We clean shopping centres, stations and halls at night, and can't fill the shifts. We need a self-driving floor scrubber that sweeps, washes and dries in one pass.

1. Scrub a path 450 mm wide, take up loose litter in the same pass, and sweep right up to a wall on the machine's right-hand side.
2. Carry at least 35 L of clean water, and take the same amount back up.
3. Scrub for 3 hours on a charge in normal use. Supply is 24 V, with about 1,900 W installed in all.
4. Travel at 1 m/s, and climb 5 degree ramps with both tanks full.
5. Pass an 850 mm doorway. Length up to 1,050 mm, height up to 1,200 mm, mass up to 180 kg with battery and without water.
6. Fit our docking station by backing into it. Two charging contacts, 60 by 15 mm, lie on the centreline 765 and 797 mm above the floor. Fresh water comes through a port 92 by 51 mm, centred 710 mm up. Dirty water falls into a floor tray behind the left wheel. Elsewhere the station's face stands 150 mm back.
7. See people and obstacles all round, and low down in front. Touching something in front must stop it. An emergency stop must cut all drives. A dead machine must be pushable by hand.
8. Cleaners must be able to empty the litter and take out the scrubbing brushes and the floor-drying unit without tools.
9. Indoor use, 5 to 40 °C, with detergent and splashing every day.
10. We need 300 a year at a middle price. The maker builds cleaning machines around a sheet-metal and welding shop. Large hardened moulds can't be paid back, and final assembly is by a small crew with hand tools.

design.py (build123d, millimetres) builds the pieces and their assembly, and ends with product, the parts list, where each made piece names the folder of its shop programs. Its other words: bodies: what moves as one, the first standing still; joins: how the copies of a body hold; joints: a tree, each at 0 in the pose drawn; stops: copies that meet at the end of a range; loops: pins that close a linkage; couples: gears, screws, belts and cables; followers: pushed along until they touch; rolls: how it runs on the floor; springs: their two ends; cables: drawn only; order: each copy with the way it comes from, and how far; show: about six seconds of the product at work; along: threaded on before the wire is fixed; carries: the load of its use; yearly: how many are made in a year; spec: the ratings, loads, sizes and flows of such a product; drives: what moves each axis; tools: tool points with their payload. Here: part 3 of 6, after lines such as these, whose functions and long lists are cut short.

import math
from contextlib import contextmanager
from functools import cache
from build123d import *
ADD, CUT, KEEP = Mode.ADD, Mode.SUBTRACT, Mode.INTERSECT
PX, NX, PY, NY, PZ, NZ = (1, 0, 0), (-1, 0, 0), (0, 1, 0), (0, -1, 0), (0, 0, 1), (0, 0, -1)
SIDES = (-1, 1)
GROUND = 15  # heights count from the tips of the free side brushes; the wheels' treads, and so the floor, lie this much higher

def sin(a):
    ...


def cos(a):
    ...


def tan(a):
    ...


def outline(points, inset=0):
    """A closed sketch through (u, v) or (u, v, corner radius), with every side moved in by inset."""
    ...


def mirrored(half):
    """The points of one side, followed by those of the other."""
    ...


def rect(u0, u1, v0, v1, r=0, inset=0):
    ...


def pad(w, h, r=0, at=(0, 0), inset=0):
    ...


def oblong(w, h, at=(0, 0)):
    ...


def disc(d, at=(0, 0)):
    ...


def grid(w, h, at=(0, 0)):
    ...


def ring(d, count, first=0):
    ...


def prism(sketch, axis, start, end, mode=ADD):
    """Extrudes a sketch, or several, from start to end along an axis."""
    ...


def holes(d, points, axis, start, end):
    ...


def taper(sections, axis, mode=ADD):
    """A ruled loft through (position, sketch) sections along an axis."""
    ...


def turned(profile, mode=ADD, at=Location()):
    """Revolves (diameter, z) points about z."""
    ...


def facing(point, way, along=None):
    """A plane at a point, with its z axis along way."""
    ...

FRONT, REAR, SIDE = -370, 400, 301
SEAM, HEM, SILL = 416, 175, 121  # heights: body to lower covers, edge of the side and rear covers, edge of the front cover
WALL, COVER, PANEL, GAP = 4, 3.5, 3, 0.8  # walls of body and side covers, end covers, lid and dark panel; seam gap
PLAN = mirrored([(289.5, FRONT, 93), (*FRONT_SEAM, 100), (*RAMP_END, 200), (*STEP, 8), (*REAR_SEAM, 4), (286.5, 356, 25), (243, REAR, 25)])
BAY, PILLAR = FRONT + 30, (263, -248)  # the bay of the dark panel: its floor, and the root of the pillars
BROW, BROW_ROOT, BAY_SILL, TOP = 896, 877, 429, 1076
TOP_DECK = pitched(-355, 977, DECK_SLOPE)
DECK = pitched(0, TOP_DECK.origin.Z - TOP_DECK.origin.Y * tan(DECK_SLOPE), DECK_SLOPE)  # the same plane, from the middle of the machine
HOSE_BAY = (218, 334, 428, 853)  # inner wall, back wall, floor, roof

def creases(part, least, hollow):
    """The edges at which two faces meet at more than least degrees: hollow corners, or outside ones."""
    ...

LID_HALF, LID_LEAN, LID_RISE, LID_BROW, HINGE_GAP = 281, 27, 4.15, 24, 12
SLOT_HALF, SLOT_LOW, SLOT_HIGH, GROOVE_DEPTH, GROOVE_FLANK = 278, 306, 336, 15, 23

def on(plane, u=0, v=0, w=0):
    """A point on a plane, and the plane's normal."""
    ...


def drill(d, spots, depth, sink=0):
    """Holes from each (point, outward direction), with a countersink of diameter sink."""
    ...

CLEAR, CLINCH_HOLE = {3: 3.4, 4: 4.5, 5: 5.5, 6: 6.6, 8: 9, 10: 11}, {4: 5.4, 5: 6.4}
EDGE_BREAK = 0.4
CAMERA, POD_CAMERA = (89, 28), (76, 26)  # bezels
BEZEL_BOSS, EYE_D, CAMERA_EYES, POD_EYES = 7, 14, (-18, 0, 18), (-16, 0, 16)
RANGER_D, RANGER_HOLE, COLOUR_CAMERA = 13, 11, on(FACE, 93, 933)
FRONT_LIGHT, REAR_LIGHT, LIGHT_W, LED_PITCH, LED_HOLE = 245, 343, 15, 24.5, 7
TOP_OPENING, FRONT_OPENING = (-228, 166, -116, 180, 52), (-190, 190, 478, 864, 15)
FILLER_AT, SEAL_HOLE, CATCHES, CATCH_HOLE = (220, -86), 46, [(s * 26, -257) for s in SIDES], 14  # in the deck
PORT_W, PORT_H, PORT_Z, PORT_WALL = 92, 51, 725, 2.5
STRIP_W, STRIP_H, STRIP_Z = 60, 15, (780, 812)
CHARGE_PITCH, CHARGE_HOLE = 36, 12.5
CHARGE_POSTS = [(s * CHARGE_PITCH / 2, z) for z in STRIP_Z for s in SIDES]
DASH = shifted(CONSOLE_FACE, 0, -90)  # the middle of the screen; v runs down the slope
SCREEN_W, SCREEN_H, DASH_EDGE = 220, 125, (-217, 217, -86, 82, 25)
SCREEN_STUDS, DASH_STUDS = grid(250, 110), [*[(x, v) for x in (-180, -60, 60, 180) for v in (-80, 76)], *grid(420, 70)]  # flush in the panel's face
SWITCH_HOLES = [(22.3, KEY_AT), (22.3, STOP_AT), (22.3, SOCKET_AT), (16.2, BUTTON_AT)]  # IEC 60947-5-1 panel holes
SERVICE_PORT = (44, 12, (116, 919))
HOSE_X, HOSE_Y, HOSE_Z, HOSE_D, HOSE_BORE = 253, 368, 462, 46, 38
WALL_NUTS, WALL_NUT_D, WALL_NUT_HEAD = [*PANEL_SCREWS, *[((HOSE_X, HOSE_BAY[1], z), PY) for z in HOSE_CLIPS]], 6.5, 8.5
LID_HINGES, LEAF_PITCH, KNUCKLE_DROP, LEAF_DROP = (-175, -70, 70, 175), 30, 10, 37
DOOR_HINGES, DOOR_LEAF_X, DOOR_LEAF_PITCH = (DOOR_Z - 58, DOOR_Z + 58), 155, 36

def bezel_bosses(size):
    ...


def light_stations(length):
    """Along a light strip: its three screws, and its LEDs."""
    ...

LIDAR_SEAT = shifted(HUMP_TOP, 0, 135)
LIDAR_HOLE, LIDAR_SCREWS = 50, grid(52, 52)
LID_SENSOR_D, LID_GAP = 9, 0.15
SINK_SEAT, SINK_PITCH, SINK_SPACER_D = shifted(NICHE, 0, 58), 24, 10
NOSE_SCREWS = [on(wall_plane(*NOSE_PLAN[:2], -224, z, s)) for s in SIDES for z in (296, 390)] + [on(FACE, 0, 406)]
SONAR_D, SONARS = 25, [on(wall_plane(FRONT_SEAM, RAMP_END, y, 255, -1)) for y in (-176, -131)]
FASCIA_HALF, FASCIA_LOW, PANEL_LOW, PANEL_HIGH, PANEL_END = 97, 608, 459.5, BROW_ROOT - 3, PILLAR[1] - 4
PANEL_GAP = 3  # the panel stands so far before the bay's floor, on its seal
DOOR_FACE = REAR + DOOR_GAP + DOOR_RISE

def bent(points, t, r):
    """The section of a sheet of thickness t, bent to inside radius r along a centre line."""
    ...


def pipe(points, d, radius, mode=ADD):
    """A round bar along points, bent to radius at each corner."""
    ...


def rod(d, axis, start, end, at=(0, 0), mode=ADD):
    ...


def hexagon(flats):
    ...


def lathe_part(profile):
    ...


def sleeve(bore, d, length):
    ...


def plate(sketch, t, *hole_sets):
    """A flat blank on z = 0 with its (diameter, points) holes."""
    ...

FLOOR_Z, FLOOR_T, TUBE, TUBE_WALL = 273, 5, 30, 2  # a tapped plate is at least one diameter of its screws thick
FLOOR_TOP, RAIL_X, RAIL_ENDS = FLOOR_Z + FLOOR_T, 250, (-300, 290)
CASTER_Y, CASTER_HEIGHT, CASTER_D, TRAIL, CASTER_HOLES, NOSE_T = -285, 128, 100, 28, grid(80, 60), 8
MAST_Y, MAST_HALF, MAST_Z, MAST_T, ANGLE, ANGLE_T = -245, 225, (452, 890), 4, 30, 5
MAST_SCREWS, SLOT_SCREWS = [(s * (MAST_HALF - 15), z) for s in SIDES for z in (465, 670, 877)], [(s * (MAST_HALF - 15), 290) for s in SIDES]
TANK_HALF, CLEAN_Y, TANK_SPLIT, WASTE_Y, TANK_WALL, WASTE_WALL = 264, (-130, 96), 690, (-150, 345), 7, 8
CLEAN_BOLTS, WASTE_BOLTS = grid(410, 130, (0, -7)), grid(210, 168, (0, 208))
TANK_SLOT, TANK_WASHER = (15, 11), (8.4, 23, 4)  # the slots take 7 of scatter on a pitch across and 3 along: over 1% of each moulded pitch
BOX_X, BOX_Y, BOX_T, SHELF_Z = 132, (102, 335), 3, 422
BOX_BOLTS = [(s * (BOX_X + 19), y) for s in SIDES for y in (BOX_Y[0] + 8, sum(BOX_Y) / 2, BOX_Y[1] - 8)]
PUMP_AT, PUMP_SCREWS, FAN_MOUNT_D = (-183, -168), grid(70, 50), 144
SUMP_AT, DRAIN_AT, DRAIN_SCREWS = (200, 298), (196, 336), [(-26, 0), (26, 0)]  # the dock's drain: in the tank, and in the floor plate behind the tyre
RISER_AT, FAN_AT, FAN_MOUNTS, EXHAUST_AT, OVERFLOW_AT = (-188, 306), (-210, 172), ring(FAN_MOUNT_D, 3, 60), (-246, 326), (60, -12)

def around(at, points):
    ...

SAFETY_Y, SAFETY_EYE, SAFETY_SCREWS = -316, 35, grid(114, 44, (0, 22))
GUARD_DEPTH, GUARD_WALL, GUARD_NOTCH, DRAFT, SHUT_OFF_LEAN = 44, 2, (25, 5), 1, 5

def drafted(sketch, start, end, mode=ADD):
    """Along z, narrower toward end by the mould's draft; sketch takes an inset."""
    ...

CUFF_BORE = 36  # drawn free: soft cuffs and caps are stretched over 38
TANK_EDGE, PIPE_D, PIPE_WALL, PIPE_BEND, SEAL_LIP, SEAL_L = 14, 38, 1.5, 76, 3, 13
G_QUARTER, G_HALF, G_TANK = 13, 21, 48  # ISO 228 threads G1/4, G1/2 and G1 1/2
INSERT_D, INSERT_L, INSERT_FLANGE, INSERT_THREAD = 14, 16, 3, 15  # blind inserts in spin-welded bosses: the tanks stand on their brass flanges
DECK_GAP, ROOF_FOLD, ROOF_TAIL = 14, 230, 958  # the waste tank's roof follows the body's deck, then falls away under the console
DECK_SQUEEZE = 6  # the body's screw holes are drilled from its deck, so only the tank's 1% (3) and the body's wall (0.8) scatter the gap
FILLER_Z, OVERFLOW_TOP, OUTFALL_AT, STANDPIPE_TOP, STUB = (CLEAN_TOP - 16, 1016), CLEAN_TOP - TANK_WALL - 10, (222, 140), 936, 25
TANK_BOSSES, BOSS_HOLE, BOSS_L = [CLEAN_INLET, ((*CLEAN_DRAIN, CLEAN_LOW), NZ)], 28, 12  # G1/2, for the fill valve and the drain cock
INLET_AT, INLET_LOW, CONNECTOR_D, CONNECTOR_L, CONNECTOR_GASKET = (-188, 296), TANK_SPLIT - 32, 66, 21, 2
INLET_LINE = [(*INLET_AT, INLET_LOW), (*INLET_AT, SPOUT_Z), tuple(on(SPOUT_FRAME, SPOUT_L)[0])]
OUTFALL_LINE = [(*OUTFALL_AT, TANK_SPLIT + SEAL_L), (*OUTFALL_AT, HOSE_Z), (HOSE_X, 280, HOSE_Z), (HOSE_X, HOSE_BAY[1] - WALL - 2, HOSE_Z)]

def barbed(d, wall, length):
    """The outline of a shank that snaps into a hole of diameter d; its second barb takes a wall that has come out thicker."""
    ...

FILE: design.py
def make_deck_seal():
    """It grips the rim of the body's opening and presses on the tank's roof, so that spilt water stays out of the machine. Its hollow bulb is drawn free."""
    bulb, skin = WALL + DECK_GAP + DECK_SQUEEZE, 1.5
    with BuildPart() as hollow:
        prism(rect(*TOP_OPENING, skin - 11), "z", skin - bulb, -WALL - 2 * skin)
        prism(rect(*TOP_OPENING, 4 - skin), "z", -bulb, 0, CUT)
        fillet(hollow.edges().group_by(Axis.Z)[0], 7 - skin)
    with BuildPart() as seal:
        prism(rect(*TOP_OPENING, -8), "z", 0, 1.5)
        prism(rect(*TOP_OPENING), "z", -WALL, 0)
        prism(rect(*TOP_OPENING, -11), "z", -bulb, -WALL)
        prism(rect(*TOP_OPENING, 4), "z", -bulb, 1.5, CUT)
        fillet(seal.edges().group_by(Axis.Z)[0], 7)
        add(hollow.part, mode=CUT)
    return seal.part


def bent_tube(line):
    with BuildPart() as tube:
        pipe(line, PIPE_D, PIPE_BEND)
        pipe(line, PIPE_D - 2 * PIPE_WALL, PIPE_BEND, CUT)
    return tube.part


def make_inlet_pipe():
    return bent_tube(INLET_LINE)


def make_outfall_pipe():
    return bent_tube(OUTFALL_LINE)


STAY_T, STAY_SCREWS, STAY_RUN = 3, [(-34, 27), (-8, 27)], (Vector(OUTFALL_LINE[2]) - Vector(OUTFALL_LINE[1])).normalized()
STAY = Plane(Vector(*OUTFALL_LINE[1][:2], FLOOR_TOP) + STAY_RUN * 97, x_dir=STAY_RUN, z_dir=PZ)


def make_outfall_stay():
    """It carries the outfall pipe and takes the pull of the hose; x runs along the pipe."""
    top, h = HOSE_Z - PIPE_D / 2 - FLOOR_TOP, STAY_T / 2
    with BuildPart() as stay:
        prism(bent([(36, h), (0, h), (0, top)], STAY_T, STAY_T), "x", -44, 24)
        prism(outline([(-44, -1), (24, -1), (24, top), (-20, top), (-44, 30)]), "y", -40, 40, KEEP)
        holes(CLEAR[5], STAY_SCREWS, "z", 0, STAY_T)
    return stay.part


def make_tank_connector():
    """From the face that bears on the gasket. It is welded round the inlet pipe, and its backnut clamps it to the tank's floor."""
    bore = PIPE_D + 0.1
    return lathe_part([(bore, -CONNECTOR_L), (G_TANK, -CONNECTOR_L), (G_TANK, 0), (CONNECTOR_D, 0), (CONNECTOR_D, 4), (bore, 4)])


def make_standpipe():
    return sleeve(PIPE_D - 2 * PIPE_WALL, PIPE_D, STANDPIPE_TOP - TANK_SPLIT + STUB)


def make_filler_pipe():
    return sleeve(PIPE_D - 2 * PIPE_WALL, PIPE_D, FILLER_Z[1] - FILLER_Z[0])


def make_overflow_pipe():
    """It vents the clean tank, and spills through the floor plate if the fill valve sticks open."""
    return sleeve(PIPE_D - 2 * PIPE_WALL, PIPE_D, OVERFLOW_TOP - FLOOR_TOP)


def make_filler_cap():
    """A plug with a pull tab, no wider than its pipe, so that the deck and its seal pass over it. Drawn free."""
    shank = PIPE_D - 2 * PIPE_WALL + 1
    with BuildPart() as cap:
        turned([(0, -2), (shank - 6, -2), (shank - 6, -12), (shank - 2, -12), (shank, -9), (shank, 0), (PIPE_D, 0), (PIPE_D, 3, 1.5), (0, 3)])
        prism(rect(-12, 12, -1, 12, 3), "y", -1.5, 1.5)
    return cap.part


BALL_D, SEAT_D, CAGE_D, CAGE_AT, CAGE_L, HEAD_H = 50, 34, 60, (65, 0), 85, 30
BALL_LOW = 2 + BALL_D / 2 - CAGE_L
BALL_RISE = -math.sqrt(BALL_D ** 2 - SEAT_D ** 2) / 2 - BALL_LOW


def make_fan_screen():
    """The shut-off's head and cage, from the top of the standpipe: air passes the cage, the ball's seat and the head. The cage's demister mesh is left out"""
    with BuildPart() as screen:
        prism(oblong(CAGE_AT[0] + CAGE_D, CAGE_D, (CAGE_AT[0] / 2, 0)), "z", 0, HEAD_H)
        rod(46, "z", -12, 0)
        rod(CAGE_D, "z", -CAGE_L, 0, CAGE_AT)
        prism(oblong(CAGE_AT[0] + CAGE_D - 4, CAGE_D - 4, (CAGE_AT[0] / 2, 0)), "z", 2, HEAD_H - 2, CUT)
        rod(CUFF_BORE, "z", -12, 0, mode=CUT)
        holes(SEAT_D, [(0, 0), CAGE_AT], "z", 0, 2)
        rod(CAGE_D - 4, "z", 2 - CAGE_L, 0, CAGE_AT, CUT)
        prism([Pos(*CAGE_AT) * Rot(0, 0, 30 * k) * pad(CAGE_D + 2, 7) for k in range(6)], "z", 6 - CAGE_L, -6, CUT)
    return screen.part


def make_float_ball():
    """Water or foam that stands 26 above the full level lifts it onto the seat."""
    with BuildPart() as ball:
        Sphere(BALL_D / 2)
    return ball.part


BASKET_W, BASKET_H, BASKET_WALL, BASKET_DROP = 104, 120, 2, 32
BASKET_AT, BASKET_HOLE, CRADLE_W, CRADLE_T, CRADLE_LIP = 177, 52, 44, 2, 10  # its middle, along the spout; the hole is loose and low, so that it lifts over the lip
BASKET_MOUTH = facing((BASKET_DROP * tan(DRAFT) - BASKET_W / 2, 0, -BASKET_DROP - 5), (-cos(DRAFT), 0, -sin(DRAFT)), PY)


def basket_form(inset):
    with BuildPart() as form:
        drafted(lambda i: pad(BASKET_W, BASKET_W, 22, inset=inset + i), 0, inset - BASKET_H)
        fillet(form.edges().group_by(Axis.Z)[0], 6 - inset)
    return form.part


def basket_shell():
    with BuildPart() as basket:
        add(basket_form(0))
        add(basket_form(BASKET_WALL), mode=CUT)
        holes(5, [(12 * i, 12 * j) for i in range(-3, 4) for j in range(-3, 4) if 0 < abs(i) + abs(j) < 6], "z", -BASKET_H, BASKET_WALL - BASKET_H)
    return basket.part


def make_basket():
    with BuildPart() as basket:
        add(basket_shell())
        drill(BASKET_HOLE, [on(BASKET_MOUTH)], 2 * BASKET_WALL)
    return basket.part


def make_basket_cradle():
    """It is welded under the spout, with x along it. The basket only stands in it: lifted over the lip, it slides off the spout."""
    web, lip, shelf = BASKET_AT - BASKET_W / 2 - 3, BASKET_AT + BASKET_W / 2 + 1, BASKET_DROP - BASKET_H
    with BuildPart() as cradle:
        prism(bent([(web, -8), (web, shelf - CRADLE_T / 2), (lip, shelf - CRADLE_T / 2), (lip, shelf + CRADLE_LIP)], CRADLE_T, CRADLE_T), "y", -CRADLE_W / 2, CRADLE_W / 2)
        rod(PIPE_D, "x", web - CRADLE_T, web + CRADLE_T, mode=CUT)
        prism(oblong(76, 20, (BASKET_AT, 0)), "z", shelf - CRADLE_T, shelf, CUT)
    return cradle.part


FAN_D, FAN_MOTOR_D, FAN_FOOT, FAN_TOP, FAN_LUGS = 120, 92, 15, 150, (60, 180, 300)
HORN_AT, HORN_L, HORN_GRIP = (EXHAUST_AT[0] - FAN_AT[0], 123), 88, 25  # the outlet's axis in x and z, its length, and the part that the hose grips
EXHAUST_Z, EXHAUST_END, MUFFLER_T, MUFFLER_H = FLOOR_TOP + FAN_FOOT + HORN_AT[1], FLOOR_Z - 27, 10, 80


def make_fan():
    """z from its lugs. The wet air comes in at the top and leaves by the horn; the motor breathes the dry air round it, through its end and its slots."""
    with BuildPart() as fan:
        turned([(0, 0), (FAN_MOTOR_D, 0), (FAN_MOTOR_D, 80), (FAN_D - 14, 80), (FAN_D - 14, 96), (FAN_D, 96), (FAN_D, FAN_TOP, 8), (PIPE_D, FAN_TOP), (PIPE_D, FAN_TOP + STUB), (0, FAN_TOP + STUB)])
        rod(PIPE_D, "y", 0, HORN_L, HORN_AT)
        turned([(0, 104), (FAN_D - 6, 104), (FAN_D - 6, FAN_TOP - 8), (35, FAN_TOP - 8), (35, FAN_TOP + STUB), (0, FAN_TOP + STUB)], CUT)
        rod(35, "y", 0, HORN_L, HORN_AT, CUT)
        prism([Rot(0, 0, 30 * k) * rect(FAN_MOTOR_D / 2 - 5, FAN_D, -5, 5) for k in range(12)], "z", 58, 74, CUT)
        holes(16, ring(56, 6), "z", 0, 6)
        prism([Rot(0, 0, a) * rect(40, 80, -8, 8, 7) for a in FAN_LUGS], "z", 0, 3)
        holes(CLEAR[5], FAN_MOUNTS, "z", 0, 3)
    return fan.part


def make_exhaust_elbow():
    """It leads the damp exhaust down through the floor plate, away from the motor and the electronics."""
    line = [(EXHAUST_AT[0], FAN_AT[1] + HORN_L - HORN_GRIP, EXHAUST_Z), (*EXHAUST_AT, EXHAUST_Z), (*EXHAUST_AT, EXHAUST_END)]
    with BuildPart() as elbow:
        pipe(line, HOSE_D, 57)
        pipe(line, HOSE_BORE, 57, CUT)
    return elbow.part


def make_fan_mount():
    return lathe_part([(0, -8), (5, -8), (5, 0), (15, 0), (15, FAN_FOOT), (5, FAN_FOOT), (5, FAN_FOOT - 8), (0, FAN_FOOT - 8)])


def make_muffler():
    """A foam sleeve on the exhaust's end, under the floor plate."""
    return sleeve(HOSE_D, HOSE_D + 2 * MUFFLER_T, MUFFLER_H)


PUMP_PORTS, PUMP_TOP, PUMP_END, STRAINER_TOP, COIL_REACH = (-48, 10), 66, 66, 44, 34  # the coil swings past the strainer as the valve is screwed in


def make_pump():
    with BuildPart() as pump:
        prism([disc(14, p) for p in PUMP_SCREWS], "z", 0, 5)
        prism(pad(86, 64, 6), "z", 5, 7)
        prism(rect(-60, 22, -18, 18, 6), "z", 7, PUMP_TOP)
        rod(38, "x", 22, PUMP_END, (0, 36))
        holes(CLEAR[5], PUMP_SCREWS, "z", 0, 7)
        holes(13, [(x, 0) for x in PUMP_PORTS], "z", PUMP_TOP - 10, PUMP_TOP)
    return pump.part


def make_strainer():
    """Its bowl unscrews toward the side cover, with the cock above it shut. Bowl and mesh are drawn as one with it"""
    with BuildPart() as strainer:
        turned([(0, -9), (13, -9), (13, 0), (22, 0), (22, STRAINER_TOP), (0, STRAINER_TOP)])
        turned([(0, 0), (18, 0), (18, 9), (34, 12), (34, 50, 5), (0, 50)], at=facing((0, 0, STRAINER_TOP / 2), NX).location)
        turned([(0, -9), (7, -9), (7, STRAINER_TOP - 10), (13, STRAINER_TOP - 10), (13, STRAINER_TOP), (0, STRAINER_TOP)], CUT)
    return strainer.part


def make_solenoid_valve():
    with BuildPart() as valve:
        turned([(7, -9), (13, -9), (13, 0), (24, 0), (24, 44), (10, 44), (10, 60), (7, 60)])
        prism(rect(6, COIL_REACH, -12, 12, 3), "z", 10, 38)
    return valve.part


FILL_VALVE_L = 59


def make_fill_valve():
    with BuildPart() as valve:
        turned([(7, -BOSS_L), (G_HALF, -BOSS_L), (G_HALF, 0), (28, 0), (28, FILL_VALVE_L - 16), (10, FILL_VALVE_L - 16), (10, FILL_VALVE_L), (7, FILL_VALVE_L)])
        prism(rect(-12, 12, 6, 40, 3), "z", 9, 37)
    return valve.part


def make_drain_valve():
    with BuildPart() as valve:
        prism(oblong(68, 40), "z", 0, 4)
        turned([(0, -30), (28, -30), (28, 0), (38, 0), (38, 66), (25, 66), (25, 88), (0, 88)])
        prism(rect(-22, 22, -72, -12, 6), "z", 14, 62)
        rod(22, "z", -30, 88, mode=CUT)
        holes(CLEAR[5], DRAIN_SCREWS, "z", 0, 4)
    return valve.part


def make_drain_spout():
    """It takes the dock's drain down behind the tyre."""
    return sleeve(28.1, 32, 140)


HOSE_START, CUFF, NOZZLE_T, NOZZLE_PIN = 298, (695, 759), 3, 6


def nozzle_port(side):
    """Less than half of the bore, in the cuff's end and in the plug that turns on it."""
    return disc(HOSE_BORE - 2) & rect(side * 5, side * HOSE_D, -HOSE_D, HOSE_D)


def make_drain_hose():
    """Its mouth is stowed under the full level, so it ends in a valve: it is lowered to the drain shut, and opened there."""
    line, mouth = [(HOSE_X, HOSE_START, HOSE_Z), (HOSE_X, HOSE_Y, HOSE_Z), (HOSE_X, HOSE_Y, CUFF[1])], Plane((HOSE_X, HOSE_Y, CUFF[1]))
    with BuildPart() as hose:
        pipe(line, HOSE_D, 30)
        turned([(0, CUFF[0]), (HOSE_D + 4, CUFF[0]), (HOSE_D + 4, CUFF[0] + 24), (HOSE_D, CUFF[0] + 24), (HOSE_D, CUFF[1] - 16), (HOSE_D + 4, CUFF[1] - 16), (HOSE_D + 4, CUFF[1]), (0, CUFF[1])], at=Pos(HOSE_X, HOSE_Y, 0))
        pipe(line, HOSE_BORE, 30, CUT)
        rod(HOSE_BORE, mouth, -NOZZLE_T, 0)
        prism([nozzle_port(1), disc(NOZZLE_PIN)], mouth, -NOZZLE_T, 0, CUT)
    return hose.part


def make_hose_plug():
    """Half a turn by its fluted rim brings its port over that of the cuff."""
    with BuildPart() as plug:
        turned([(0, -NOZZLE_T - 3), (NOZZLE_PIN + 3, -NOZZLE_T - 3), (NOZZLE_PIN + 3, -NOZZLE_T), (NOZZLE_PIN, -NOZZLE_T), (NOZZLE_PIN, 0), (HOSE_D + 4, 0), (HOSE_D + 4, 10, 2), (0, 10)])
        prism(nozzle_port(-1), "z", 0, 10, CUT)
        holes(6, ring(HOSE_D + 8, 12), "z", 2, 10)
    return plug.part


def make_hose_band():
    with BuildPart() as band:
        turned([(HOSE_D - 1.2, 0), (HOSE_D + 0.4, 0), (HOSE_D + 0.4, 9), (HOSE_D - 1.2, 9)])
        prism(pad(16, 7, 2, (0, HOSE_D / 2 + 3.5)), "z", 0, 9)
    return band.part


def make_hose_clip():
    """z from the wall."""
    stand_off = HOSE_Y - HOSE_BAY[1]
    with BuildPart() as clip:
        rod(HOSE_D + 5, "y", -7, 7, (0, stand_off))
        prism(pad(20, 14), "z", 0, 14)
        rod(HOSE_D, "y", -7, 7, (0, stand_off), CUT)
        prism(pad(60, 20), "z", stand_off + 8, 70, CUT)
        prism([disc(5, (s * (HOSE_D / 2 + 1), stand_off + 9)) for s in SIDES], "y", -7, 7)  # rolled tips
        turned([(0, 0), (CLEAR[4], 0), (CLEAR[4], 5), (8, 5), (8, 16), (0, 16)], CUT)
    return clip.part


# ---------------------------------------------------------------- battery and electronics
BOX_TOP, SHELF_Y = TANK_SPLIT - INSERT_FLANGE - BOX_T, (BOX_Y[0] + 2, 384)
BATTERY, BATTERY_Y, BATTERY_PLUG_Z = (256, 240, 195), SHELF_Y[0] + 2 * BOX_T, 525
DOCK_PLUG, DOCK_PLUG_AT, DOCK_PLUG_SCREWS = (80, 36, 16), (290, 664), [(-20, s * 9) for s in SIDES]  # on the box wall, within reach of the door
BATTERY_REAR, RETAINER_KNOBS = BATTERY_Y + BATTERY[1], [(s * 70, 372) for s in SIDES]


def make_box_wall():
    half, x = (BOX_Y[1] - BOX_Y[0]) / 2, BOX_X + BOX_T / 2
    with BuildPart() as wall:
        prism(bent([(BOX_X + 28, FLOOR_TOP + BOX_T / 2), (x, FLOOR_TOP + BOX_T / 2), (x, BOX_TOP)], BOX_T, BOX_T), "y", -half, half)
        prism([rect(30 - half, half - 30, low, high, 20) for low, high in ((FLOOR_TOP + 30, SHELF_Z - 30), (SHELF_Z + 60, BOX_TOP - 40))], "x", BOX_X, x + BOX_T, CUT)
        holes(CLEAR[5], [(x, y - sum(BOX_Y) / 2) for x, y in BOX_BOLTS if x > 0], "z", FLOOR_TOP, FLOOR_TOP + BOX_T)
        holes(3, around((DOCK_PLUG_AT[0] - sum(BOX_Y) / 2, DOCK_PLUG_AT[1]), DOCK_PLUG_SCREWS), "x", BOX_X, x + BOX_T)
    return wall.part


def make_box_top():
    with BuildPart() as top:
        prism(rect(-BOX_X - BOX_T - 5, BOX_X + BOX_T + 5, *BOX_Y, 5), "z", 0, BOX_T)
        prism([oblong(*TANK_SLOT, p) for p in WASTE_BOLTS], "z", 0, BOX_T, CUT)
    return top.part


def make_box_front():
    """A cross brace, drawn in x and z: it keeps the box square under the full waste tank."""
    half, low, rim = BOX_X + BOX_T / 2, FLOOR_TOP + 2 * BOX_T, 14
    corners, middle = [(-half, low), (half, low), (half, BOX_TOP), (-half, BOX_TOP)], (0, (low + BOX_TOP) / 2)
    with BuildPart() as front:
        prism(outline(corners), "z", 0, 2)
        prism([outline([(*p, rim + 8) for p in (a, b, middle)], rim) for a, b in zip(corners, corners[1:] + corners[:1])], "z", 0, 2, CUT)
    return front.part


def make_dock_plug():
    """Both halves, mated: the body's charging leads part here when it is lifted off."""
    with BuildPart() as pair:
        prism(pad(*DOCK_PLUG[:2], 2), "z", 0, DOCK_PLUG[2])
        holes(CLEAR[3], DOCK_PLUG_SCREWS, "z", 0, DOCK_PLUG[2])
    return pair.part


def make_shelf():
    y, z = SHELF_Y[0] + BOX_T / 2, SHELF_Z + BOX_T / 2
    with BuildPart() as shelf:
        prism(bent([(y, SHELF_Z + 40), (y, z), (SHELF_Y[1], z)], BOX_T, BOX_T), "x", -BOX_X, BOX_X)
        holes(CLINCH_HOLE[5], RETAINER_KNOBS, "z", SHELF_Z, SHELF_Z + BOX_T)
    return shelf.part


def make_retainer():
    y, z = BATTERY_REAR + 1, SHELF_Z + BOX_T + 1
    with BuildPart() as angle:
        prism(bent([(y, z + 40), (y, z), (SHELF_Y[1], z)], 2, 2), "x", -95, 95)
        holes(CLEAR[5], RETAINER_KNOBS, "z", z - 1, z + 1)
    return angle.part


def make_battery():
    w, length, h = BATTERY
    with BuildPart() as battery:
        prism(rect(-w / 2, w / 2, 0, h, 6), "y", 0, length)
        prism(pad(48, 36, 3, (86, BATTERY_PLUG_Z - SHELF_Z - BOX_T)), "y", length, length + 18)  # SB50 socket
        prism([pad(22, 16, 2, (x, BATTERY_PLUG_Z + 32 - SHELF_Z - BOX_T)) for x in (72, 99)], "y", length, length + 18)  # signal sockets: wake and CAN
        pipe([(-50, length - 5, 150), (-50, length + 22, 150), (50, length + 22, 150), (50, length - 5, 150)], 10, 12)
    return battery.part


MAST = Plane((0, MAST_Y - MAST_T, 0), x_dir=PX, z_dir=NY)
# width, height, depth, fins, and the place of each copy on the mast plate
UNITS = {"Computer": (110, 150, 48, 5, [(-142, 780)]), "Router": (52, 70, 28, 0, [(-171, 638)]), "Safety relay": (45, 70, 40, 0, [(-112, 638)]), "Converter": (74, 60, 32, 5, [(-160, 535)]),
         "Wheel drive": (110, 150, 36, 5, [(142, 780)]), "Roller drive": (50, 90, 30, 0, [(114, 628), (172, 628)]), "Contactor": (40, 50, 44, 0, [(180, 520), (45, 728)]),
         "Precharge relay": (36, 50, 30, 0, [(0, 728)]), "Logic fuses": (36, 50, 24, 0, [(-45, 728)]),
         "Dock relay": (30, 50, 30, 0, [(-102, 520)]), "Drive fuses": (36, 50, 24, 0, [(138, 520)]), "Fuse holder": (28, 50, 24, 0, [(102, 520)])}
BOARD, BOARD_AT, BOARD_T, BOARD_HOLES, BOARD_LIFT = (160, 150), (0, 545), 1.6, [*grid(150, 140), (0, -70), (0, -23), (0, 57)], 8 - MAST_T


def unit_screws(name):
    return [(0, s * (UNITS[name][1] / 2 + 6)) for s in SIDES]


def make_unit(name):
    w, h, depth, fins, _ = UNITS[name]
    with BuildPart() as unit:
        prism(pad(min(w, 40), h + 24, 4), "z", 0, 2)
        prism(pad(w, h, 3), "z", 0, depth)
        if fins:
            prism([pad(4, h, at=(s * (w / 2 - 7 - 7 * k), 0)) for s in SIDES for k in range(2)], "z", depth - 2 * fins, depth, CUT)
        holes(CLEAR[4], unit_screws(name), "z", 0, 2)
    return unit.part


def make_mast_plate():
    screws = [p for name, unit in UNITS.items() for at in unit[4] for p in around(at, unit_screws(name))]
    with BuildPart() as mast:
        add(plate(rect(-MAST_HALF, MAST_HALF, *MAST_Z, 8), MAST_T, (CLEAR[5], MAST_SCREWS), (4, screws), (4.2, around(BOARD_AT, BOARD_HOLES))))
        prism([rect(-70, 70, 632, 680, 15), rect(-70, 70, 776, 865, 20)], "z", 0, MAST_T, CUT)
    return mast.part


def make_control_board():
    return plate(pad(*BOARD, 3), BOARD_T, (3.2, BOARD_HOLES))


def grommet(d):
    return lathe_part([(d - 5, -FLOOR_T - 2), (d + 4, -FLOOR_T - 2), (d + 4, -FLOOR_T), (d, -FLOOR_T), (d, 0), (d + 6, 0), (d + 6, 2), (d - 5, 2)])


# the room behind the lidar slot
SLOT_T, SCANNER_Y, SCANNER_SCREWS, SLOT_LEG = 1.5, -305, [(-26, 0), (26, 0)], 282
SLOT_ROOF, SLOT_FLOOR = SLOT_HIGH + 0.5, SLOT_LOW - SLOT_T


def slot_wall(low, back):
    """A flange inside the cover's groove, bent down at the rear."""
    y, z = back - SLOT_T / 2, low + SLOT_T / 2
    with BuildPart() as wall:
        prism(bent([(FRONT, z), (y, z), (y, SLOT_LEG)], SLOT_T, SLOT_T), "x", -SIDE, SIDE)
        half = PLAN[0][0] - GROOVE_DEPTH - COVER - 1
        prism(rect(-half, half, FRONT + GROOVE_DEPTH + COVER + 1, 0, PLAN[0][2] - GROOVE_DEPTH - COVER), "z", SLOT_LEG, SEAM, KEEP)
        holes(CLEAR[5], SLOT_SCREWS, "y", back - SLOT_T, back)
    return wall.part


def scanner_neck(inset=0):
    return outline(mirrored([(22, -22, 22), (22, 23.5, 1)]), inset)


def make_slot_roof():
    with BuildPart() as roof:
        add(slot_wall(SLOT_ROOF, MAST_Y))
        prism(rect(-SLOT_HALF - 1, SLOT_HALF + 1, SLOT_LOW - 6, SLOT_ROOF - 3, 1), "y", MAST_Y - SLOT_T, MAST_Y)  # closes the slot's ends
        prism(Pos(0, SCANNER_Y) * scanner_neck(-0.5), "z", SLOT_ROOF, SEAM, CUT)
        holes(CLEAR[3], around((0, SCANNER_Y), SCANNER_SCREWS), "z", SLOT_ROOF, SEAM)
    return roof.part


def make_slot_floor():
    return slot_wall(SLOT_FLOOR, MAST_Y - SLOT_T)


def make_nose_post():
    t, z, y = 2, SLOT_ROOF + SLOT_T + 1, FRONT + COVER + 1
    with BuildPart() as post:
        prism(bent([(-332, z), (-347, z), (-347, z + 24), (y, z + 46), (y, SEAM - 2)], t, t), "x", -12, 12)
        holes(CLINCH_HOLE[4], [(0, NOSE_SCREWS[-1][0].Z)], "y", y - t, y + t)
    return post.part


def make_scanner():
    """The 2D lidar stands on its face at z = 0, with its neck hanging below."""
    with BuildPart() as lidar:
        prism(pad(62, 50, 5), "z", 0, 40)
        prism(scanner_neck(), "z", -31, 0)
        prism(rect(-25, 25, -25, 20.5), "z", -29, -14, CUT)
        holes(3, SCANNER_SCREWS, "z", 0, 8)
    return lidar.part


def make_scanner_window():
    return lathe_part([(0, -14), (40, -14), (40, -29, 1), (0, -29)])


def make_safety_scanner():
    """From the foot of its mounting plate."""
    with BuildPart() as scanner:
        prism(rect(-64, 64, -20, 52, 4), "z", 0, 5)
        prism(outline(mirrored([(50, -45, 30), (50, 54, 5)])), "z", 5, 85)
        prism(rect(-60, 60, -60, 20) - disc(80), "z", SAFETY_EYE - 11, SAFETY_EYE + 11, CUT)  # the window
        holes(4, SAFETY_SCREWS, "z", 0, 5)
        holes(10, around((0, CASTER_Y - SAFETY_Y), CASTER_HOLES), "z", 0, 2)  # clear of the tips of the caster's screws
    return scanner.part


# ---------------------------------------------------------------- sensors and lights on the body; z outward from the wall
BEZEL_T, PANE_T, PANE_BORDER, CAMERA_DEPTH, TAP_HOLE, EAR_SOCKET = 2.5, 1.5, 5, 22, 2.3, 3
# Bezels and lenses lie on foam gaskets. Their bosses stop short, so the screws clamp the wall wherever it is thicker than 2.8
THIN_GASKET, THIN_GAP, BOSS_SHORT = 1, 0.7, 1.2
BOSS_REACH = THIN_GAP + WALL - BOSS_SHORT
LENS_T, LENS_BOSS, LENS_PILOT, LENS_PILOT_END, LIGHT_PLUG, LIGHT_BOARD_W = 2.5, 6.5, 1.8, 1.2, 22, 13


def pane_outline(size, play=0):
    return oblong(size[0] - 2 * PANE_BORDER - 2 - play, size[1] - 2 * PANE_BORDER - play)


def bezel(size, eyes):
    bosses = [(u, 0) for u in bezel_bosses(size)]
    with BuildPart() as frame:
        prism(oblong(*size), "z", 0, BEZEL_T)
        chamfer(frame.edges().group_by(Axis.Z)[-1], 0.8)
        prism([disc(BEZEL_BOSS, p) for p in bosses], "z", -BOSS_REACH - EAR_SOCKET, 0)
        prism(pane_outline(size), "z", BEZEL_T - PANE_T, BEZEL_T, CUT)
        holes(EYE_D, [(u, 0) for u in eyes], "z", 0, BEZEL_T)
        holes(TAP_HOLE, bosses, "z", -BOSS_REACH - EAR_SOCKET, BEZEL_T)
    return frame.part


def make_camera_bezel():
    return bezel(CAMERA, CAMERA_EYES)


def make_pod_bezel():
    return bezel(POD_CAMERA, POD_EYES)


def bezel_gasket(size):
    with BuildPart() as gasket:
        prism(oblong(*size), "z", 0, THIN_GASKET)
        prism(oblong(size[0] - 9, EYE_D + 2), "z", 0, THIN_GASKET, CUT)
    return gasket.part


def make_camera_gasket():
    return bezel_gasket(CAMERA)


def make_pod_gasket():
    return bezel_gasket(POD_CAMERA)


def make_camera_pane():
    return plate(pane_outline(CAMERA, 0.4), PANE_T)


def make_pod_pane():
    return plate(pane_outline(POD_CAMERA, 0.4), PANE_T)


def camera(size, eyes):
    """z = 0 is its front, on the inside of the wall."""
    bosses = [(u, 0) for u in bezel_bosses(size)]
    with BuildPart() as unit:
        prism(oblong(size[0], 18), "z", -5, 0)
        prism(pad(size[0] - 28, 18, 3), "z", -CAMERA_DEPTH, -5)
        prism([disc(EYE_D - 3, (u, 0)) for u in eyes], "z", 0, 2)
        holes(CLEAR[3], bosses, "z", -5, 0)
        holes(BEZEL_BOSS + 0.4, bosses, "z", -EAR_SOCKET, 0)
    return unit.part


def make_depth_camera():
    return camera(CAMERA, CAMERA_EYES)


def make_pod_camera():
    return camera(POD_CAMERA, POD_EYES)


RANGER_L, LID_SENSOR_L, SONAR_L = 14, 11, 16


def make_ranger():
    """It snaps in from outside; its lens is sunk."""
    return lathe_part([(0, -RANGER_L), *barbed(RANGER_HOLE, WALL, RANGER_L), (RANGER_D, 0), (RANGER_D - 1, 0.5), (RANGER_D - 4, 0.5), (RANGER_D - 6, -2), (0, -2)])


def make_wall_nut():
    """It snaps into a countersunk hole."""
    return lathe_part([(4, -9), *barbed(WALL_NUT_D, WALL, 9)[:-1], (WALL_NUT_D - 0.05, -1), (WALL_NUT_HEAD - 0.25, -0.1), (4, -0.1)])


def make_lid_sensor():
    d = LID_SENSOR_D - 0.1
    return lathe_part([(0, -LID_SENSOR_L), (d, -LID_SENSOR_L), (d, 0), (d - 2, 0), (d - 5, -2.5), (0, -2.5)])


def make_sonar():
    return lathe_part([(0, -SONAR_L), *barbed(SONAR_D, WALL, SONAR_L), (40, 0), (38, 5, 1), (26, 5), (24, 3), (0, 3)])


def light_lens(length):
    screws = [(u, 0) for u in light_stations(length)[0]]
    with BuildPart() as lens:
        prism(oblong(length, LIGHT_W), "z", 0, LENS_T)
        prism([disc(LENS_BOSS, p) for p in screws], "z", -BOSS_REACH, 0)
        holes(LENS_PILOT, screws, "z", -BOSS_REACH, LENS_PILOT_END)
    return lens.part


def light_board(length):
    return plate(pad(length, LIGHT_BOARD_W, 2), BOARD_T, (2.7, [(u, 0) for u in light_stations(length)[0]]))


def make_front_lens():
    return light_lens(FRONT_LIGHT)


def make_rear_lens():
    return light_lens(REAR_LIGHT)


def lens_gasket(length):
    return plate(oblong(length, LIGHT_W), THIN_GASKET, (LED_HOLE, [(u, 0) for u in sum(light_stations(length), [])]))


def make_front_lens_gasket():
    return lens_gasket(FRONT_LIGHT)


def make_rear_lens_gasket():
    return lens_gasket(REAR_LIGHT)


def make_front_light_board():
    return light_board(FRONT_LIGHT)


def make_rear_light_board():
    return light_board(REAR_LIGHT)


# the fascia in the dark panel: a window for a camera, and the loudspeaker
FASCIA = Plane((0, BAY - PANEL_GAP - PANEL, 0), x_dir=PX, z_dir=NY)
RECESS, RECESS_Z, RECESS_FLOOR, RECESS_FLOOR_Z, RECESS_DEPTH, RECESS_PANE = (154, 104), 797, (122, 62), 814, 35, (110, 52)
GRILLE, GRILLE_Z, GRILLE_HOLE, GRILLE_PITCH, SPEAKER_SCREWS = (146, 100), 677, 3.5, (9.7, 8.4), grid(132, 84)
SPEAKER_SEAT, CAMERA_SEAT, FASCIA_FLANGE, FASCIA_ROOT = -12, -RECESS_DEPTH - 7, 10, PANEL / 2


def recess(inset):
    return [(0, pad(*RECESS, 14, (0, RECESS_Z), inset)), (inset - RECESS_DEPTH, pad(*RECESS_FLOOR, 10, (0, RECESS_FLOOR_Z), inset))]


def recess_room():
    with BuildPart() as room:
        taper(recess(0), "z")
        fillet(room.faces().sort_by(Axis.Z)[0].edges(), FASCIA_ROOT)
        prism(pad(*RECESS_PANE, 6, (0, RECESS_FLOOR_Z)), "z", -RECESS_DEPTH - PANE_T, -RECESS_DEPTH)
    return room.part


def make_fascia():
    bosses, posts = [(u, RECESS_FLOOR_Z) for u in bezel_bosses(CAMERA)], around((0, GRILLE_Z), SPEAKER_SCREWS)
    flange = lambda inset: rect(-FASCIA_HALF, FASCIA_HALF, FASCIA_LOW, TOP, 30, inset)
    with BuildPart() as fascia:
        prism(outline(mirrored([(FASCIA_HALF - 0.4, FASCIA_LOW + 0.4, 29.6), (FASCIA_HALF - 0.4, PANEL_HIGH)])), "z", -PANEL, 0)
        prism((flange(-FASCIA_FLANGE) - flange(4)) & rect(-120, 120, 500, RECESS_Z + RECESS[1] / 2), "z", -PANEL - 2, -PANEL)
        taper(recess(-PANEL), "z")
        root = [e for e in creases(fascia.part, 20, True) if abs((e @ 0.5).Z + PANEL) < 0.01 and abs((e @ 0.5).X) < RECESS[0] / 2 + PANEL and abs((e @ 0.5).Y - RECESS_Z) < RECESS[1] / 2 + PANEL]
        fillet(root, FASCIA_ROOT)
        for points, root, seat in ((bosses, -RECESS_DEPTH, CAMERA_SEAT - EAR_SOCKET), (posts, -PANEL, SPEAKER_SEAT)):
            for p in points:
                drafted(lambda i: disc(6.5 - 2 * i, p), root, seat)
        add(recess_room(), mode=CUT)
        holes(EYE_D, [(u, RECESS_FLOOR_Z) for u in CAMERA_EYES], "z", CAMERA_SEAT, 0)
        holes(TAP_HOLE, bosses, "z", CAMERA_SEAT - EAR_SOCKET, -RECESS_DEPTH)
        holes(TAP_HOLE, posts, "z", SPEAKER_SEAT, -PANEL)
        prism(pad(*GRILLE, 16, (0, GRILLE_Z)), "z", -PANE_T, 0, CUT)
        prism(pad(122, 74, 6, (0, GRILLE_Z)), "z", -PANEL, 0, CUT)
    return fascia.part


def make_recess_pane():
    return plate(pad(*RECESS_PANE, 6, inset=0.2), PANE_T)


def make_grille():
    points = [((k - (count - 1) / 2) * GRILLE_PITCH[0], (row - 4) * GRILLE_PITCH[1]) for row in range(9) for count in [12 + row % 2] for k in range(count)]
    return plate(pad(*GRILLE, 16, inset=0.4), PANE_T, (GRILLE_HOLE, points))


def make_speaker():
    with BuildPart() as speaker:
        prism(pad(142, 94, 6), "z", -2, 0)
        taper([(-2, oblong(120, 76)), (-14, oblong(60, 50))], "z")
        rod(45, "z", -24, -14)
        taper([(0, oblong(114, 70)), (-10, oblong(50, 40))], "z", CUT)
        holes(CLEAR[3], SPEAKER_SCREWS, "z", -2, 0)
    return speaker.part


# ---------------------------------------------------------------- lid fittings
LEAF_T, KNUCKLE_D, HINGE_W, LEAF_SCREWS = 5, 11, 50, [(s * LEAF_PITCH / 2, LEAF_DROP - KNUCKLE_DROP) for s in SIDES]

def hinge_leaf(side):
    """x along the pin, y down the leaves; side 1 lies on the console, -1 on the lid."""
    spans = [(-HINGE_W / 2, -10.2), (10.2, HINGE_W / 2)] if side > 0 else [(-10, 10)]
    face, drop = side * HINGE_GAP / 2, LEAF_DROP - KNUCKLE_DROP
    with BuildPart() as leaf:
        prism(rect(-HINGE_W / 2, HINGE_W / 2, 8, drop + 8, 3), "z", face - side * LEAF_T, face)
        for start, end in spans:
            rod(KNUCKLE_D, "x", start, end)
            prism(rect(start, end, 0, 12), "z", face - side * LEAF_T, face - side)
        rod(5 if side > 0 else 5.05, "x", -HINGE_W / 2, HINGE_W / 2, mode=ADD if side > 0 else CUT)
        holes(4, LEAF_SCREWS, "z", -HINGE_GAP, HINGE_GAP)
    return leaf.part


BACKING_T = 2


def make_hinge_backing():
    """It spreads the hinges' torque along the plastic wall."""
    screws = [(x + u, 0) for x in LID_HINGES for u, _ in LEAF_SCREWS]
    return plate(pad(2 * screws[-1][0] + 16, 16, 3), BACKING_T, (CLEAR[4], screws))


LIDAR_H, LIDAR_FEET, BRACKET_W = 36, grid(48, 36), 80
LIDAR_FRAME, SINK_FRAME = (Plane(TOP_DECK.location * seat.location) for seat in (LIDAR_SEAT, SINK_SEAT))  # both are level
LIDAR_BASE, SINK_BASE = LIDAR_FRAME.offset(-PANEL - LIDAR_H), SINK_FRAME.offset(-PANEL)
BALL_SEAT, STUD_L = 5, 28  # to the middle of a catch's ball, from the deck and from the bracket
CATCH_BALLS = [Vector(x, DECK.from_local_coords((x, y, -BALL_SEAT)).Y, SINK_BASE.origin.Z - PANEL - STUD_L) for x, y in CATCHES]


def make_lidar():
    """The 3D lidar, from the lid's outer face."""
    with BuildPart() as lidar:
        prism(pad(65, 65, 5), "z", -PANEL - LIDAR_H, -PANEL)
        turned([(0, -PANEL), (LIDAR_HOLE - 1, -PANEL), (LIDAR_HOLE - 1, 4), (0, 4)])
        holes(4, LIDAR_SCREWS, "z", -PANEL - 9, -PANEL)
        holes(3, LIDAR_FEET, "z", -PANEL - LIDAR_H, 6 - PANEL - LIDAR_H)
    return lidar.part


def make_lidar_bracket():
    """It leads the lidar's heat to the heat sink, and stands on the deck by the two catches that keep the lid shut"""
    (_, rear, high), (_, front, low), web = LIDAR_BASE.origin, SINK_BASE.origin, CATCHES[0][1] + 11
    with BuildPart() as bracket:
        prism(bent([(front - 12, low - PANEL / 2), (web, low - PANEL / 2), (web, high - PANEL / 2), (rear + 36, high - PANEL / 2)], PANEL, PANEL), "x", -BRACKET_W / 2, BRACKET_W / 2)
        holes(CLEAR[3], around((0, rear), LIDAR_FEET) + [(s * SINK_PITCH / 2, front) for s in SIDES], "z", low - PANEL, high)
        holes(CLEAR[4], [(p.X, p.Y) for p in CATCH_BALLS], "z", low - PANEL, low)
    return bracket.part


def make_catch_stud():
    """From the middle of its ball."""
    with BuildPart() as stud:
        Sphere(4)
        turned([(0, 0), (5, 0), (5, BALL_SEAT + 2), (0, BALL_SEAT + 2)])
        prism(hexagon(10), "z", BALL_SEAT + 2, STUD_L)
        rod(4, "z", STUD_L - 9, STUD_L, mode=CUT)
    return stud.part


def make_catch_socket():
    """A closed rubber socket; the ball snaps past its throat."""
    d = CATCH_HOLE
    return lathe_part([(9, 2), (d + 5, 2), (d + 5, 0), (d, 0), (d, -WALL), (d + 2, -WALL), (d - 2, -12), (0, -12), (0, -9.5), (8.2, -9.5), (8.2, -4), (7, -2.6), (7, 0)])


def make_lidar_dome():
    return lathe_part([(0, 4), (41, 4), (41, 24.5, 20), (0, 24.5)])


FIN_PITCH, FINS, SINK_L = 4, 8, 24
SINK_FINS = [(x + s, z) for k in range(FINS - 1) for x in [(FINS / 2 - 1 - k) * FIN_PITCH] for s, z in ((1, 16), (1, 7), (-1, 7), (-1, 16))]
SINK_SECTION = [(-23.5, 0), (23.5, 0), (23.5, 3), (15, 11), (15, 16), *SINK_FINS, (-15, 16), (-15, 11), (-23.5, 3)]


def make_heat_sink():
    with BuildPart() as sink:
        prism(outline(SINK_SECTION), "y", -SINK_L / 2, SINK_L / 2)
        holes(3, [(s * SINK_PITCH / 2, 0) for s in SIDES], "z", 0, 7)
    return sink.part


# ---------------------------------------------------------------- console, dock face and door
DASH_T, DOCK_T, STRIP_T, PORT_DEPTH, DOCK = 2, 3, 2, 26, (332, 180, 40, (0, 763))


DASH_GASKET, DASH_GAP = 3, 2  # free, and squeezed
DASH_FACE = DASH.offset(DASH_GAP + DASH_T)


def console_blank():
    with BuildPart() as blank:
        add(plate(rect(*DASH_EDGE), DASH_T, (3, DASH_STUDS + SCREEN_STUDS), *[(d, [at]) for d, at in SWITCH_HOLES]))
        prism(pad(SCREEN_W, SCREEN_H, 2), "z", 0, DASH_T, CUT)
    return blank.part


def make_console_panel():
    with BuildPart() as panel:
        add(console_blank())
        face = panel.faces().sort_by(Axis.Z)[-1]
        chamfer(face.outer_wire().edges() + face.inner_wires().sort_by(SortBy.LENGTH)[-1].edges(), EDGE_BREAK)
    return panel.part


def make_console_gasket():
    """Closed-cell foam, drawn free. It seals the panel to the body all round the opening, and to the screen's glass all round the window"""
    with BuildPart() as gasket:
        add(plate(rect(*DASH_EDGE), DASH_GASKET, (4, DASH_STUDS)))
        prism([pad(SCREEN_W, SCREEN_H, 2), *[rect(s * 117, s * 200, -70, 66, 5) for s in SIDES]], "z", 0, DASH_GASKET, CUT)
    return gasket.part


def make_screen():
    """From its glass. Its ears bear on the panel, and set the gasket's squeeze."""
    with BuildPart() as screen:
        prism(pad(SCREEN_W + 12, SCREEN_H + 8, 2), "z", -9, 0)
        prism(pad(200, 110, 6), "z", -30, -9)
        prism(pad(268, 124, 3), "z", -WALL, -1)
        prism([pad(16, 124, 3, (s * 126, 0)) for s in SIDES], "z", -1, DASH_GAP)
        holes(CLEAR[3], SCREEN_STUDS, "z", -WALL, DASH_GAP)
    return screen.part


def panel_switch(d, collar, length):
    """z from the panel's face."""
    return lathe_part([(0, -length), (d - 2, -length), (d - 2, -15), (d, -15), (d, 0), (d + 7, 0), (d + 7, collar, 1), (0, collar)])


STOP_TRAVEL = 4


def make_stop_button():
    with BuildPart() as button:
        add(panel_switch(22, 8, 40))
        rod(18.1, "z", 0, 8, mode=CUT)
    return button.part


def make_stop_head():
    return lathe_part([(0, STOP_TRAVEL), (18, STOP_TRAVEL), (18, 16), (31, 16), (31, 28, 5), (0, 28)])


def make_key():
    with BuildPart() as key:
        prism(oblong(4, 10), "z", 6, 12)
        prism(pad(22, 22, 8, (0, 22)), "x", -2, 2)
    return key.part


def make_socket():
    with BuildPart() as socket:
        add(panel_switch(22, 3, 30))
        prism(pad(29, 29, 4), "z", 0, 9)
    return socket.part


def make_service_port():
    with BuildPart() as port:
        w, h, _ = SERVICE_PORT
        prism(oblong(w - 0.2, h - 0.2), "z", -20, 0)
        prism(oblong(w + 2, h + 2), "z", 0, 0.6)
        taper([(-WALL - 4, pad(20, h - 0.4)), (-WALL - 0.3, pad(20, h + 1))], "z")
        prism([pad(13, 6, at=(s * 9, 0)) for s in SIDES], "z", -12, 1, CUT)  # USB-A
    return port.part


def make_dock_panel():
    with BuildPart() as panel:
        add(plate(pad(*DOCK), DOCK_T, (CHARGE_HOLE, CHARGE_POSTS)))
        prism(pad(PORT_W, PORT_H, 6, (0, PORT_Z)), "z", 0, DOCK_T, CUT)
    return panel.part


def port_form(inset):
    with BuildPart() as form:
        drafted(lambda i: pad(PORT_W, PORT_H, 6, inset=inset + i - PORT_WALL), 0, inset - PORT_DEPTH)
        fillet(form.edges().group_by(Axis.Z)[0], 4 - inset)
    return form.part


def make_dock_port():
    with BuildPart() as port:
        add(port_form(0))
        add(port_form(PORT_WALL), mode=CUT)
        rod(16.4, "z", -PORT_DEPTH, 0, mode=CUT)
    return port.part


def make_dock_coupling():
    """z from the back of the port."""
    with BuildPart() as coupling:
        turned([(0, -22), (22, -22), (22, 0), (16, 0), (16, 12), (0, 12)])
        rod(10, "x", -30, 0, (0, -14))
        rod(9, "z", -17, 12, mode=CUT)
        rod(7, "x", -30, 0, (0, -14), CUT)
    return coupling.part


def make_charge_strip():
    return plate(oblong(STRIP_W, STRIP_H), STRIP_T, (6, [(s * CHARGE_PITCH / 2, 0) for s in SIDES]))


CHARGE_END, CHARGE_TAP, LUG_T, LUG_L, LUG_D = -18, 11, 1.5, 28, 9
CHARGE_POST = [(0, CHARGE_END), (10.6, CHARGE_END), (12, CHARGE_END + 0.7), (12, 0), (5.94, 0), (5.94, STRIP_T), (0, STRIP_T)]


def make_charge_post():
    """From the strip's back, to which it is silver soldered by torch. Its nut holds the strip to the body; the lug is clamped on its end, with no plastic in that joint"""
    with BuildPart() as post:
        turned(CHARGE_POST)
        turned([(d, CHARGE_END + z) for d, z in ((0, 0), (6, 0), (6, CHARGE_TAP), (5, CHARGE_TAP), (5, CHARGE_TAP + 1.5), (0, CHARGE_TAP + 3))], CUT)
    return post.part


def make_ring_lug():
    with BuildPart() as lug:
        prism([disc(12), rect(0, 16, -LUG_D / 2, LUG_D / 2)], "z", 0, LUG_T)
        rod(LUG_D, "x", 12, LUG_L, (0, LUG_D / 2 + 0.5))
        rod(6.4, "z", 0, LUG_T, mode=CUT)
    return lug.part


DOOR_AXIS, NECK_R, NECK_T, NECK_W, DOOR_OPEN = (178, 389), 40, 4, 20, 90  # gooseneck hinges
DOOR_BLOCK, BLOCK_AT = (36, 28, 8), -57  # along x from the hinge axis
DOOR_LEAF_SCREWS = [(DOOR_LEAF_X - DOOR_AXIS[0], s * DOOR_LEAF_PITCH / 2) for s in SIDES]
BLOCK_FACE, BLOCK_SCREWS = DOOR_FACE - PANEL - DOOR_BLOCK[2], (-66, -50)


def make_door_leaf():
    wall = REAR - WALL - DOOR_AXIS[1]
    with BuildPart() as leaf:
        prism(rect(-31, -7, NECK_T / 2, wall), "z", -26, 26)
        for s in SIDES:
            prism(rect(-12, 6, -6, wall, 4), "z", s * (NECK_W / 2 + 0.2), s * 18)
        rod(6, "z", -18, 18)
        holes(4, DOOR_LEAF_SCREWS, "y", 0, wall)
    return leaf.part


def make_door_neck():
    foot = BLOCK_FACE - DOOR_AXIS[1]
    with BuildPart() as neck:
        rod(2 * NECK_R + NECK_T, "z", -NECK_W / 2, NECK_W / 2)
        rod(2 * NECK_R - NECK_T, "z", -NECK_W / 2, NECK_W / 2, mode=CUT)
        prism(rect(-60, 0, -60, foot), "z", -NECK_W, NECK_W, KEEP)
        prism([rect(-NECK_T / 2, NECK_T / 2, -NECK_R - NECK_T / 2, 0), rect(-74, -NECK_R + 4, foot - 2.5, foot), disc(11)], "z", -NECK_W / 2, NECK_W / 2)
        rod(6.05, "z", -NECK_W, NECK_W, mode=CUT)
        holes(4, [(x, 0) for x in BLOCK_SCREWS], "y", foot - 3, foot)
    return neck.part


def make_door_block():
    return plate(pad(*DOOR_BLOCK[:2], 3), DOOR_BLOCK[2], (2.8, [(x - BLOCK_AT, 0) for x in BLOCK_SCREWS]))


PAWL_T, PAWL_REACH, PAWL_PLAY = 4, 40, 0.8
PAWL_SEAT = REAR - WALL - PAWL_PLAY - DOOR_FACE


def make_latch():
    """z from the door's face."""
    with BuildPart() as latch:
        prism(oblong(30, 75), "z", 0.1, 3)
        chamfer(latch.edges().group_by(Axis.Z)[-1], 1.5)
        rod(22, "z", -16, 1)
        rod(12.05, "z", -16, 3, mode=CUT)
    return latch.part


def make_latch_handle():
    with BuildPart() as handle:
        prism(oblong(20, 56), "z", 3.05, 8)
        fillet(handle.edges().group_by(Axis.Z)[-1], 1.5)
        rod(8, "z", 7.2, 8, mode=CUT)
        taper([(5, disc(8, (0, -17))), (8, disc(15, (0, -17)))], "z", CUT)  # the thumb's dish
        turned([(0, 3.05), (12, 3.05), (12, -16.05), (15, -16.05), (15, PAWL_SEAT), (0, PAWL_SEAT)])
        prism(pad(8, 8), "z", PAWL_SEAT - PAWL_T + 0.2, PAWL_SEAT)
        rod(5, "z", PAWL_SEAT - PAWL_T, PAWL_SEAT + 9, mode=CUT)
    return handle.part


def make_pawl():
    with BuildPart() as pawl:
        prism(rect(-10, PAWL_REACH, -10, 10, 8), "z", 0, PAWL_T)
        prism(pad(8.2, 8.2), "z", 0, PAWL_T, CUT)
    return pawl.part


# ---------------------------------------------------------------- standard parts; a screw's shank points to -z from the face that bears
def screw(head, d, length, key, tip=0.6):
    with BuildPart() as part:
        turned([(0, -length), (d - 2 * tip, -length), (d, tip - length), *head, (0, head[-1][1])])
        prism(hexagon(key), "z", head[-1][1] - 0.45 * d, 2 * d, CUT)
    return part.part


KEYS = {3: 2, 4: 2.5, 5: 3, 6: 4, 8: 5}


def cap_screw(d, length):
    head = {3: 5.5, 4: 7, 5: 8.5, 6: 10, 8: 13}[d]
    return screw([(d, 0), (head, 0), (head, 0.9 * d), (head - 0.2 * d, d)], d, length, KEYS[d] * 1.2)


def button_screw(d, length):
    head = {3: 5.7, 4: 7.6, 5: 9.5, 6: 10.5, 8: 14}[d]
    return screw([(d, 0), (head, 0), (head, 0.1 * d), (0.88 * head, 0.25 * d), (0.8 * d, 0.55 * d)], d, length, KEYS[d])


def sunk_screw(d, length):
    return screw([(d, -0.62 * d), (2.24 * d, 0)], d, length, KEYS[d])


def set_screw(d, length):
    return screw([(d, 0)], d, length, d / 2)


def tapping_screw(d, length):
    head, high = {2.2: (4.2, 1.8), 2.9: (5.5, 2.4), 3.5: (6.6, 2.9)}[d]
    with BuildPart() as part:
        turned([(0, -length), (0.2 * d, -length), (d, 0.8 * d - length), (d, 0), (head, 0), (head, 0.55 * high), (0.65 * head, high), (0, high)])
        prism([pad(0.9 * d, 0.2 * d), pad(0.2 * d, 0.9 * d)], "z", high / 2, high, CUT)
    return part.part


def nut(d, flats, high):
    with BuildPart() as part:
        prism(hexagon(flats), "z", 0, high)
        rod(d, "z", 0, high, mode=CUT)
    return part.part


def clinch_nut(d, head):
    return lathe_part([(d, -0.9), (CLINCH_HOLE[d], -0.9), (CLINCH_HOLE[d], 0), (head, 0), (head, 2), (d, 2)])


def e_clip(groove, d, t):
    with BuildPart() as clip:
        add(sleeve(groove, d, t))
        prism(outline([(0, -0.42 * groove), (d, -0.5 * groove), (d, 0.5 * groove), (0, 0.42 * groove)]), "z", 0, t, CUT)
    return clip.part


# ---------------------------------------------------------------- where each copy goes, in the order of assembly
PLACES, BODIES, JOINS, ORDER, FASTENERS = {}, {"frame": []}, [], [], {}
OPEN_GROUPS = [ORDER]


def xyz(point):
    return [round(v, 4) + 0.0 for v in point]


def above_floor(point):
    """A point of the standing machine, with the floor at z = 0."""
    return xyz(Vector(*point) - Vector(0, 0, GROUND))


def place(spot):
    """A location from a location, a plane, or a point with the way of its z axis."""
    return spot if isinstance(spot, Location) else (spot if isinstance(spot, Plane) else facing(*spot)).location


def enter(name, spot, body):
    PLACES.setdefault(name, []).append(place(spot))
    copy = f"{name}-{len(PLACES[name])}"
    BODIES.setdefault(body, []).append(copy)
    return copy


def step(copies, way, travel):
    move = {"path": [xyz(leg) for leg in way]} if isinstance(way, list) else {"from": xyz(Vector(way).normalized()), "travel": travel}
    last = OPEN_GROUPS[-1][-1] if OPEN_GROUPS[-1] else {}
    alike = {**last, "put": 0} == {**move, "put": 0} and {c.rsplit("-", 1)[0] for c in last["put"] + copies} == {copies[0].rsplit("-", 1)[0]}
    last["put"].extend(copies) if alike and copies[0].rsplit("-", 1)[0] in FASTENERS else OPEN_GROUPS[-1].append({"put": copies, **move})


def put(name, spots, way=None, travel=40, body="frame", **joins):
    """Puts copies in from way, or along their own z; each keyword names a join and the copy that it is made with."""
    copies = []
    for spot in spots if isinstance(spots, list) else [spots]:
        copies.append(enter(name, spot, body))
        step(copies[-1:], way or Plane(place(spot)).z_dir, travel)
        JOINS.extend([copies[-1], other, kind] for kind, others in joins.items() for other in (others if isinstance(others, list) else [others]))
    return copies if isinstance(spots, list) else copies[0]


def put_unit(parts, way, travel=40, **joins):
    """Puts in the (name, spot, body) parts of one bought unit."""
    copies = [enter(*part) for part in parts]
    step(list(copies), way, travel)
    JOINS.extend([copies[0], other, kind] for kind, other in joins.items())
    return copies


def fasten(standard, spots, body="frame", way=None, travel=None, **joins):
    kind, size = standard.split()
    name = f"{STANDARDS[kind]} {size}"
    FASTENERS[name] = f"{standard} A2" if kind.startswith("ISO") and "x" in size else standard  # nuts, washers and clips are stainless too
    return put(name, spots, way, travel or (float(size.split("x")[1]) if "x" in size else 12) + 8, body, **joins)


@contextmanager
def group(name, way, travel=0):
    """What is put together aside, and then goes in as one."""
    OPEN_GROUPS.append([])
    yield
    ORDER.append({"group": name, "steps": OPEN_GROUPS.pop()})
    step(["@" + name], way, travel)


def upright(x, y=0, z=0):
    """For a plate drawn in (y, z), its thickness along x."""
    return Plane((x, y, z), x_dir=PY, z_dir=PX)


def outward(side, x, y, z):
    """z points out of the machine's side, y up."""
    return facing((side * x, y, z), (side, 0, 0), (0, side, 0))


def spots_on(frame, points, z=0, under=False):
    return [place(frame) * Pos(*p, z) * Rot(180 * under, 0, 0) for p in points]


def deeper(spots, depth, turn=1):
    return [(Vector(p) - Vector(way) * depth, Vector(way) * turn) for p, way in spots]


STANDARDS = {"ISO4762": "Cap screw", "ISO7380": "Button screw", "ISO10642": "Countersunk screw", "ISO4026": "Set screw", "TAPPING": "Tapping screw", "ISO4032": "Nut",
             "ISO10511": "Lock nut", "ISO7089": "Washer", "DIN6799": "E-clip", "STUD": "Stud", "STANDOFF": "Standoff", "CLINCH": "Clinch nut"}
HAND = {1: "left", -1: "right"}
